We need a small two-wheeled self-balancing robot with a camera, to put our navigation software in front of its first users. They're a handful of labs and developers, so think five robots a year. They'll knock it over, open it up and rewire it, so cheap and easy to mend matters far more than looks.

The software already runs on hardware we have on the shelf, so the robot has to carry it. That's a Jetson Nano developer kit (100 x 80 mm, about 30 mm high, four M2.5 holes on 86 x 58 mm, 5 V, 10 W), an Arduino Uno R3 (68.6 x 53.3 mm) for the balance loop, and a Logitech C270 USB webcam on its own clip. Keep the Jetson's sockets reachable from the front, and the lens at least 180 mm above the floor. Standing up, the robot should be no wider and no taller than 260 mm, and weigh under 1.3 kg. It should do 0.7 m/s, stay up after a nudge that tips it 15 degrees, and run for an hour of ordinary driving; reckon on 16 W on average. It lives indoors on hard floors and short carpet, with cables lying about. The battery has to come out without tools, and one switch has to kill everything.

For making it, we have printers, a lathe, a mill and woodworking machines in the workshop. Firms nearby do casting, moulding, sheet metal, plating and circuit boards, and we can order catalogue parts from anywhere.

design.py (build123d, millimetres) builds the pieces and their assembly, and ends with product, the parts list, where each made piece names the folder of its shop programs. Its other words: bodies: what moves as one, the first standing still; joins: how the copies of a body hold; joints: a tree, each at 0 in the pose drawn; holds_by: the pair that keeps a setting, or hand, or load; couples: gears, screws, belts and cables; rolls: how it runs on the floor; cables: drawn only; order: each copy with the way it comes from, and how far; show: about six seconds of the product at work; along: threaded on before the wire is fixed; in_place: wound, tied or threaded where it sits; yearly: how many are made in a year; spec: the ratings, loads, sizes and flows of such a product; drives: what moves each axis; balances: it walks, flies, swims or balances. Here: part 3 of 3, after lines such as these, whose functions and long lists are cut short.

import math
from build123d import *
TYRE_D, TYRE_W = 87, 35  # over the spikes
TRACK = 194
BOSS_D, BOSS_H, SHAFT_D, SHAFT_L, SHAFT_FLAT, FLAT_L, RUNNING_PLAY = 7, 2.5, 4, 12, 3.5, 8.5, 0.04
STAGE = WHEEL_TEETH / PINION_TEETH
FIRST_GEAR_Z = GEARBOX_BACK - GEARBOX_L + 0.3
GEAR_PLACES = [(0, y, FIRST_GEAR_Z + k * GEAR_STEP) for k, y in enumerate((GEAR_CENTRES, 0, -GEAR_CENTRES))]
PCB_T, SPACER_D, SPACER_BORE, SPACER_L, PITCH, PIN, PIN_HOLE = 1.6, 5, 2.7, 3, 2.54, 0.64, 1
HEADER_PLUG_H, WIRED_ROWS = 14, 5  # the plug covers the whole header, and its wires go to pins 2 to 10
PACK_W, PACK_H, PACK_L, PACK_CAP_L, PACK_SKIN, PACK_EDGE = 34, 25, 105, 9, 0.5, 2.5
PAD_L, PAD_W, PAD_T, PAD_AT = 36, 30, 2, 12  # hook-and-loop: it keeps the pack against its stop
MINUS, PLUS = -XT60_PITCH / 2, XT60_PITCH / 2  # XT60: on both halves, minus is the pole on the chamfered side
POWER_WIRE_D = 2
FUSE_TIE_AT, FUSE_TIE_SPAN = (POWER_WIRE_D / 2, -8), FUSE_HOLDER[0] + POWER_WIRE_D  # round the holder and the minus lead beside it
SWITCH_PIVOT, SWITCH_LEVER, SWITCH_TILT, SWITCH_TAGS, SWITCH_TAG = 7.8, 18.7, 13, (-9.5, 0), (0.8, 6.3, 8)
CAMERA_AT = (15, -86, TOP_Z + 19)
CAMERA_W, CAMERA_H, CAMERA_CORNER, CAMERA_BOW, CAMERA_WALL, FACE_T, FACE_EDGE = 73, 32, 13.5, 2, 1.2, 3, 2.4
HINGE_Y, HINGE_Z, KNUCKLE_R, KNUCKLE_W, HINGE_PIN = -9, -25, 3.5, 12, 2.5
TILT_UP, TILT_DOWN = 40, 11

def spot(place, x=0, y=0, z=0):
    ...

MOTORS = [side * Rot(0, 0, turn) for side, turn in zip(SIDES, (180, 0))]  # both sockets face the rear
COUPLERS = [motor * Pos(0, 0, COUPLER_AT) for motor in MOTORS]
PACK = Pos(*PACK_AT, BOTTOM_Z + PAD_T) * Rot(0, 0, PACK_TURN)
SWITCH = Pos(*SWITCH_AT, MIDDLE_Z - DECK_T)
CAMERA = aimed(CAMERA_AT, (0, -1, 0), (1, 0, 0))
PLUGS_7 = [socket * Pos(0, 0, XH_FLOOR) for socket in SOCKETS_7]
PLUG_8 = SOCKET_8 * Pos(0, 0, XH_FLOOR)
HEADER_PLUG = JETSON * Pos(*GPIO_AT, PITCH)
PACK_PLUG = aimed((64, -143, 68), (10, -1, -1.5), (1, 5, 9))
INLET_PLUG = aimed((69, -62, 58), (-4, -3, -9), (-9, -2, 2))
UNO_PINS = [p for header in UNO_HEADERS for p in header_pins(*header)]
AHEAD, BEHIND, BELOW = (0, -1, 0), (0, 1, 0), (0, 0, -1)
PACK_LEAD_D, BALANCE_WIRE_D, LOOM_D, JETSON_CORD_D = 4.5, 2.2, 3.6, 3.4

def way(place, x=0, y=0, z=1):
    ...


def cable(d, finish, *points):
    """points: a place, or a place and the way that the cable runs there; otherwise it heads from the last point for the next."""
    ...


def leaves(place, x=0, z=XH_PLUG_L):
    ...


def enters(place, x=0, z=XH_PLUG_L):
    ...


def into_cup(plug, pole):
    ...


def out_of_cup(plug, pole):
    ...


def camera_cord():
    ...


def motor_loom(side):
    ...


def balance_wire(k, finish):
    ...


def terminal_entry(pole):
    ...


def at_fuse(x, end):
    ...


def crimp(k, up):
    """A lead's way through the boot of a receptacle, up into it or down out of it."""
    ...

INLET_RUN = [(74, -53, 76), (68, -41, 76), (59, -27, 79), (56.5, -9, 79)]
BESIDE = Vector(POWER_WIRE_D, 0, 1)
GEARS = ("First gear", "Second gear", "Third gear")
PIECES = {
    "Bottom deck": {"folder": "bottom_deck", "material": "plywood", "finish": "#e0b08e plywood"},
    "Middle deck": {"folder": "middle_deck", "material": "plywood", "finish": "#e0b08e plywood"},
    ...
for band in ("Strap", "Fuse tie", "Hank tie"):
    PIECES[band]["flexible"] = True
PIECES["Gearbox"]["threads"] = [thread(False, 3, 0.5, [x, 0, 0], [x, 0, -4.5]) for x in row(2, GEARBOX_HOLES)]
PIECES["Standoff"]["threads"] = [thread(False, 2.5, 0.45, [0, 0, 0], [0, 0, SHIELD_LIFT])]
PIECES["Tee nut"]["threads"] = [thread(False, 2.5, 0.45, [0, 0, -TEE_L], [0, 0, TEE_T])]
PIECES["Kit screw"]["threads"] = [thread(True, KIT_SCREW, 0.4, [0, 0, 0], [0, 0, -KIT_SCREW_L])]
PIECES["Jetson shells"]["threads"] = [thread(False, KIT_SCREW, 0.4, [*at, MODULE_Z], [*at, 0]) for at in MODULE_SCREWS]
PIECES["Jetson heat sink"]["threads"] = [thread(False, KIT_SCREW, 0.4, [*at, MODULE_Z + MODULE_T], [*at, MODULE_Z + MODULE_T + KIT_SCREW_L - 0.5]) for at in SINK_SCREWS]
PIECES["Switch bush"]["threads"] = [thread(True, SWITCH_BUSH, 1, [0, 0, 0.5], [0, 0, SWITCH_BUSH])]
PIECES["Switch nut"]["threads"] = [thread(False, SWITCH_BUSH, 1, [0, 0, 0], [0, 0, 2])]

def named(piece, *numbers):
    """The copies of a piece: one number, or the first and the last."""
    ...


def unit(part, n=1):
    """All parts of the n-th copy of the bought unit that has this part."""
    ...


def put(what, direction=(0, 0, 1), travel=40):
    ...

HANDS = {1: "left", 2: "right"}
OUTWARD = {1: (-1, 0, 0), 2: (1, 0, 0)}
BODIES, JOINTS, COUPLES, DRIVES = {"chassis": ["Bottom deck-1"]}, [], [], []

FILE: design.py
for n, hand in HANDS.items():
    BODIES[f"{hand} wheel"] = [f"{piece}-{n}" for piece in ("Output shaft", "Coupler", "Set screw", "Rim", "Tyre", "Tyre foam", "Hub washer", "Wheel screw")]
    BODIES[f"{hand} rotor"] = [f"Rotor-{n}", f"Encoder magnet-{n}"]
    BODIES.update({f"{hand} {gear.lower()}": [f"{gear}-{n}"] for gear in GEARS})
    train = [("rotor", f"Rotor-{n}", (0, 0, FIRST_GEAR_Z)), *[(gear.lower(), f"{gear}-{n}", at) for gear, at in zip(GEARS, GEAR_PLACES)], ("wheel", f"Output shaft-{n}", (0, 0, 0))]
    JOINTS += [{"name": f"{hand} {name}", "type": "hinge", "on": "chassis", "moves": f"{hand} {name}", "at": spot(MOTORS[n - 1], *at), "axis": [1, 0, 0]} for name, _, at in train[::-1]]
    COUPLES += [{"follows": f"{hand} {fast[0]}", "drive": f"{hand} {slow[0]}", "ratio": -STAGE, "between": [fast[1], slow[1]], "unit": True} for fast, slow in zip(train, train[1:])][::-1]
    DRIVES.append({"joint": f"{hand} wheel", "by": [f"Motor can-{n}", f"Rotor-{n}"], "rated": 0.15, "peak": 0.41, "speed": 1100, "brake": False})  # at 11.1 V, less what bridge and fuse drop
CAMERA_HEAD = [copy for copy in unit("Lens") if copy != "Camera clip-1"]
LOWER_POST_COPIES, UPPER_POST_COPIES = named("Post", 1, 3), named("Post", 4, 6)
BOTTOM_TEE_COPIES, MIDDLE_TEE_COPIES = named("Tee nut", 1, 7), named("Tee nut", 8, 11)
SHIELD_HEADERS, SHIELD_PINS = ["Short header-1", "Header-1", "Header-2", "Long header-1"], named("Header pin", 1, len(UNO_PINS))
SHIELD_SOCKETS, POWER_SOCKETS = ["Six-pole socket-1", "Six-pole socket-2", "Link socket-1"], ["Computer socket-1", "Link socket-2"]

product = {
    "name": "Two-wheeled self-balancing camera robot",
    "yearly": 5,
    "pieces": PIECES,
    "bodies": {**BODIES, "camera head": CAMERA_HEAD, "switch lever": ["Switch lever-1"]},
    "joins": [
        *[[post, deck, "glue"] for posts, deck in ((LOWER_POST_COPIES, "Middle deck-1"), (UPPER_POST_COPIES, "Top deck-1")) for post in posts],
        *[[nut, deck, "press"] for nuts, deck in ((BOTTOM_TEE_COPIES, "Bottom deck-1"), (MIDDLE_TEE_COPIES, "Middle deck-1")) for nut in nuts],
        *[[f"Tyre-{n}", f"Rim-{n}", "glue"] for n in HANDS],
        *[[part, "Motor shield-1", "solder"] for part in (*SHIELD_PINS, *SHIELD_SOCKETS, "Tilt sensor-1")],
        *[[part, "Power board-1", "solder"] for part in (*POWER_SOCKETS, "Terminal clamps-1")],
        ["Uno contacts-1", "Uno board-1", "solder"], ["Jetson pins-1", "Jetson carrier-1", "solder"],
        *[[f"Six-pole plug-{n}", f"Six-pole socket-{n}", "press"] for n in HANDS],
        *[[f"Six-pole plug-{n + 2}", f"Encoder socket-{n}", "press"] for n in HANDS],
        *[[f"Receptacle-{n}", "Switch tags-1", "press"] for n in (1, 2)], ["Computer plug-1", "Computer socket-1", "press"],
        *[[f"Link plug-{n}", f"Link socket-{n}", "press"] for n in (1, 2)],
        *[[pin, "Uno contacts-1", "press"] for pin in SHIELD_PINS],
        ["Memory card-1", "Jetson module-1", "press"], ["Header plug-1", "Jetson pins-1", "press"], ["USB shell-1", "Jetson shells-1", "press"], ["Fuse-1", "Fuse holder-1", "press"],
        ["Strap-1", "Bottom deck-1", "tie"], ["Strap-1", "Pack sleeve-1", "tie"],
        ["Fuse tie-1", "Fuse holder-1", "tie"], ["Fuse tie-1", "Bottom deck-1", "tie"], ["Hank tie-1", "Middle deck-1", "tie"],
        # Pad, tape and sleeves stick by their own adhesive
        ["Pack pad-1", "Bottom deck-1", "glue"], ["Pack pad-1", "Pack sleeve-1", "glue"], ["Tape-1", "Top deck-1", "glue"], ["Camera clip-1", "Tape-1", "glue"],
        ["Red sleeve-1", "Pack contacts-1", "glue"], ["Black sleeve-1", "Pack contacts-1", "glue"], ["Black sleeve-2", "Inlet contacts-1", "glue"], ["Black sleeve-3", "Inlet contacts-1", "glue"],
    ],
    "joints": [
        *JOINTS,
        {"name": "camera tilt", "type": "hinge", "on": "chassis", "moves": "camera head", "at": spot(CAMERA, 0, HINGE_Y, HINGE_Z), "axis": [-1, 0, 0], "range": [-TILT_DOWN, TILT_UP],
         "holds_by": ["Camera back-1", "Camera clip-1"]},  # the webcam's own friction hinge
        {"name": "power switch", "type": "hinge", "on": "chassis", "moves": "switch lever", "at": spot(SWITCH, z=SWITCH_PIVOT), "axis": [0, 1, 0], "range": [0, 2 * SWITCH_TILT],
         "holds_by": ["Switch lever-1", "Switch bush-1"]},  # a spring in the case snaps it to either end, and is not drawn
    ],
    "couples": COUPLES,
    "drives": DRIVES,
    "balances": True,  # under power; switched off, it leans over until the bottom deck's edge meets the floor
    "rolls": {"along": [0, -1, 0], "wheels": [["left wheel", "Tyre-1"], ["right wheel", "Tyre-2"]]},

    # Rails: the pack gives 11.1 V, 3.7 A steadily and 6 A for moments, through the XT60 pair, the 5 A fuse and the toggle switch (20 AWG) to the power board's terminal.
    #   The switch is the stop: it lies in the plus lead, and cuts the drives and everything else. Its two leads pull off, so that the upper frame can be lifted away.
    #   At 10.5 V the Uno warns and has the Jetson shut down. The power board drops all loads once the pack has stayed under 9.6 V for about half a second,
    #   and stays off until it sees 10.9 V, which a flat pack doesn't regain. The pack has no protection board of its own; it is taken out and charged on a balancing charger.
    # 11.1 V, 4 A with both motors stalled: power board, link cable (two contacts plus, three minus), motor shield; from there to both bridges, and through a 0.35 A resettable fuse and a diode to the Uno's VIN.
    # 5 V, 4 A: the power board's step-down converter, which limits its own current, pale cable (two contacts a pole), pins 2, 4, 6 and 9 of the Jetson's header.
    #   The Jetson's USB feeds the webcam, 5 V, 0.2 A.
    # 5 V, 0.1 A: the Uno's regulator, for the tilt sensor (I2C, on the shield) and both encoders.
    # Left and right motor: a MOSFET bridge each, with dead time at its gates, 0.6 A at the rated torque, 2 A at a stall and 4 A for some milliseconds at a reversal.
    #   A 0.75 A resettable fuse in each motor's lead opens on a jammed wheel or a crushed loom.
    #   Each has a six-core loom, which also carries its encoder's supply and two channels (D2, D3 and A2, A3). The bridges brake the motors electrically.
    #   The Uno's serial line runs through the link cable and the pale cable to pins 8 and 10 of the Jetson.
    #   The shield matches 5 V to 3.3 V both ways: a divider from D1 to pin 10, and a transistor follower from pin 8 to D0.
    "cables": [
        cable(PACK_LEAD_D, "#e03a3e rubber", (spot(PACK, 3 - PACK_W / 2, 1, PACK_H - 5), way(PACK, -0.4, -1, -0.2)), (18, -74, 88), (17, -89, 84), (22, -108, 78), (32, -126, 75), *into_cup(PACK_PLUG, PLUS)),
        cable(PACK_LEAD_D, "black rubber", (spot(PACK, 3 - PACK_W / 2, 1, 10), way(PACK, -0.4, -1, -0.2)), (18, -74, 77), (18, -89, 73), (22, -107, 69), (31, -126, 67), *into_cup(PACK_PLUG, MINUS)),
        *[balance_wire(k, finish) for k, finish in enumerate(("black rubber", "#f0d21e rubber", "#dc343c rubber", "#2458cc rubber"))],
        cable(POWER_WIRE_D, "#f2701e rubber", *out_of_cup(INLET_PLUG, PLUS), *INLET_RUN, at_fuse(0, -1)),
        cable(POWER_WIRE_D, "#e8e4da rubber", *out_of_cup(INLET_PLUG, MINUS), *[tuple(Vector(p) + BESIDE) for p in INLET_RUN], *[at_fuse(FUSE_TIE_SPAN / 2, end) for end in (-1, 1)],
              (56, 51, 80), (42, 59, 85), (22, 58, 86), (8, 55.5, 82), terminal_entry(1)),
        cable(POWER_WIRE_D, "#e8799a rubber", at_fuse(0, 1), (54, 49, 84), (42, 61, 89), (27, 67, 83), ((12, 66, 75.5), (-1, -0.2, 0)), *crimp(1, 1)),
        cable(POWER_WIRE_D, "#e8799a rubber", *crimp(0, -1), ((-1, 58.5, 74.5), (1, -1, 0)), ((3.5, 52.5, 76.5), (0, -1, 0.5)), terminal_entry(0)),
        cable(LOOM_D, "black rubber", leaves(PLUGS_7[1]), (-24, 35, 114), (-21, 23, 117), enters(PLUGS_7[0])),
        *[motor_loom(side) for side in (0, 1)],
        cable(JETSON_CORD_D, "#d9d6c4 rubber", leaves(PLUG_8), (-19, 52, 103), (-2, 46, 116), (30, 44, 110), (52, 53, 112), (58, 57, 125), (53, 51, 140), (49, 42, 149), (39, 15, 163), (31, -6, 164),
              (spot(HEADER_PLUG, 0, (WIRED_ROWS - 1) * PITCH / 2, HEADER_PLUG_H), BELOW)),
        camera_cord(),
    ],
    "order": [
        {"put": ["Bottom deck-1"]}, put(BOTTOM_TEE_COPIES, BELOW, 10),
        put(named("Bracket", 1, 2), BELOW), put(named("Bracket bolt", 1, 8)), put(named("Lock nut", 1, 8), BELOW, 10),
        *[step for n in HANDS for step in (
            {"put": unit("Gearbox", n), "path": [[-(SHAFT_L + 1) * OUTWARD[n][0], 0, 0], [0, 0, -40]]},
            put(named("Motor screw", 2 * n - 1, 2 * n), OUTWARD[n], 15))],
        put(named("Deck spacer", 1, 9)), put(unit("Uno board")), put(named("Board screw", 1, 2)), put(named("Standoff screw", 1, 2), BELOW, 20), put(named("Standoff", 1, 2)),
        {"group": "motor shield", "steps": [
            {"put": ["Motor shield-1"]}, put(SHIELD_HEADERS + SHIELD_PINS), put(SHIELD_SOCKETS), put(named("Sensor screw", 1, 2), BELOW, 15), put(named("Spacer", 1, 2)), put(["Tilt sensor-1"]),
            put(named("Board nut", 1, 2), travel=10)]},
        put(["@motor shield"]), put(named("Shield screw", 1, 2)),
        {"group": "power board", "steps": [{"put": ["Power board-1"]}, put(POWER_SOCKETS), put(unit("Terminal housing"))]},
        put(["@power board"]), put(["Pack tray-1"]), put(named("Board screw", 3, 7)),
        put(named("Six-pole plug", 1, 2)), put(named("Link plug", 1, 2)), put(["Computer plug-1"]), put(named("Six-pole plug", 3, 4), BEHIND, 15),
        put(["Fuse holder-1"]), {"put": ["Fuse tie-1"], "in_place": "tied"},  # the leads are clamped in the terminal while the bay is open
        put(["Pack pad-1"]),
        {"group": "top frame", "steps": [{"put": ["Top deck-1"]}, put(UPPER_POST_COPIES, BELOW, 10)]},
        {"group": "upper bay", "steps": [
            {"put": ["Middle deck-1"]}, put(MIDDLE_TEE_COPIES, BELOW, 10), put(LOWER_POST_COPIES, BELOW, 10), put(named("Nail", 1, 3), travel=25),
            put(named("Deck spacer", 10, 13)), put(unit("Jetson carrier") + named("Kit screw", 2, 6), travel=60), put(named("Board screw", 8, 11)), put(["Header plug-1"]),
            {"put": unit("Switch case"), "path": [[0, 0, -12.5], [3, 0, -8], [0, 0, -15]]}, {"put": ["Switch nut-1"], "path": [[0, 0, 7.5], [-3, 0, 8], [0, 0, 15]]},
            put(["@top frame"], travel=60), put(named("Post screw", 4, 6), BELOW)]},
        put(["@upper bay"], travel=60), put(named("Post screw", 1, 3), BELOW),
        *[{"put": unit("Receptacle", n), "path": [[0, 0, -SWITCH_TAG[2] - 1], [0, 25, 0]]} for n in (1, 2)],
        put(["Tape-1"]), put(unit("Lens")),
        put(unit("USB shell"), AHEAD, 20), put(["Ferrite-1"], AHEAD, 20), put(["Tag-1"], (0, -1, 0.5), 30), {"put": ["Hank tie-1"], "in_place": "tied"},
        *[step for n, hand in HANDS.items() for step in (
            put([f"Coupler-{n}"], OUTWARD[n], 15), put([f"Set screw-{n}"], way(COUPLERS[n - 1], 0, 1, 0), 6),
            {"group": f"{hand} tyre and rim", "steps": [{"put": [f"Rim-{n}"]}, {"put": unit("Tyre", n), "in_place": "opened"}]},  # the tyre is stretched over the flange
            put([f"@{hand} tyre and rim"], OUTWARD[n]), put([f"Hub washer-{n}"], OUTWARD[n], 10), put([f"Wheel screw-{n}"], OUTWARD[n], 20))],
        # The pack is pushed to its stop and pressed down on the pad; the two degrees of lean that are left are learnt when the tilt sensor is zeroed
        {"put": unit("Pack cells"), "path": [[0, 0, PAD_T], way(PACK, 0, -PACK_L - 20, 0)]}, {"put": ["Strap-1"], "in_place": "tied"},
        {"group": "pack lead", "steps": [{"put": unit("Pack plug")}, put(["Red sleeve-1", "Black sleeve-1"], way(PACK_PLUG, z=-1), 15)]},
        put(["@pack lead"], AHEAD), put(["Balance plug-1"], AHEAD),
        {"group": "inlet lead", "steps": [{"put": unit("Inlet plug")}, put(named("Black sleeve", 2, 3), way(INLET_PLUG, z=-1), 15)]},
        put(["@inlet lead"], AHEAD),
        {"put": ["Fuse-1"], "path": [[0, 0, 12], [15, 50, 0]]},
    ],
    "show": [
        {"move": {"power switch": 2 * SWITCH_TILT, "camera tilt": 15}, "seconds": 0.8},
        {"move": {"roll": 15}, "seconds": 0.3},
        {"move": {"roll": -10}, "seconds": 0.3},
        {"move": {"roll": 350}, "seconds": 2.2},
        {"move": {"roll": 0}, "seconds": 2.2},
        {"move": {"power switch": 0, "camera tilt": 0}, "seconds": 0.6},
    ],
    "spec": {"size": [TRACK + TYRE_W, None, CAMERA_AT[2] + CAMERA_H / 2], "grams": 1100, "volts": 11.1, "watts": 16, "run_hours": 1},
}
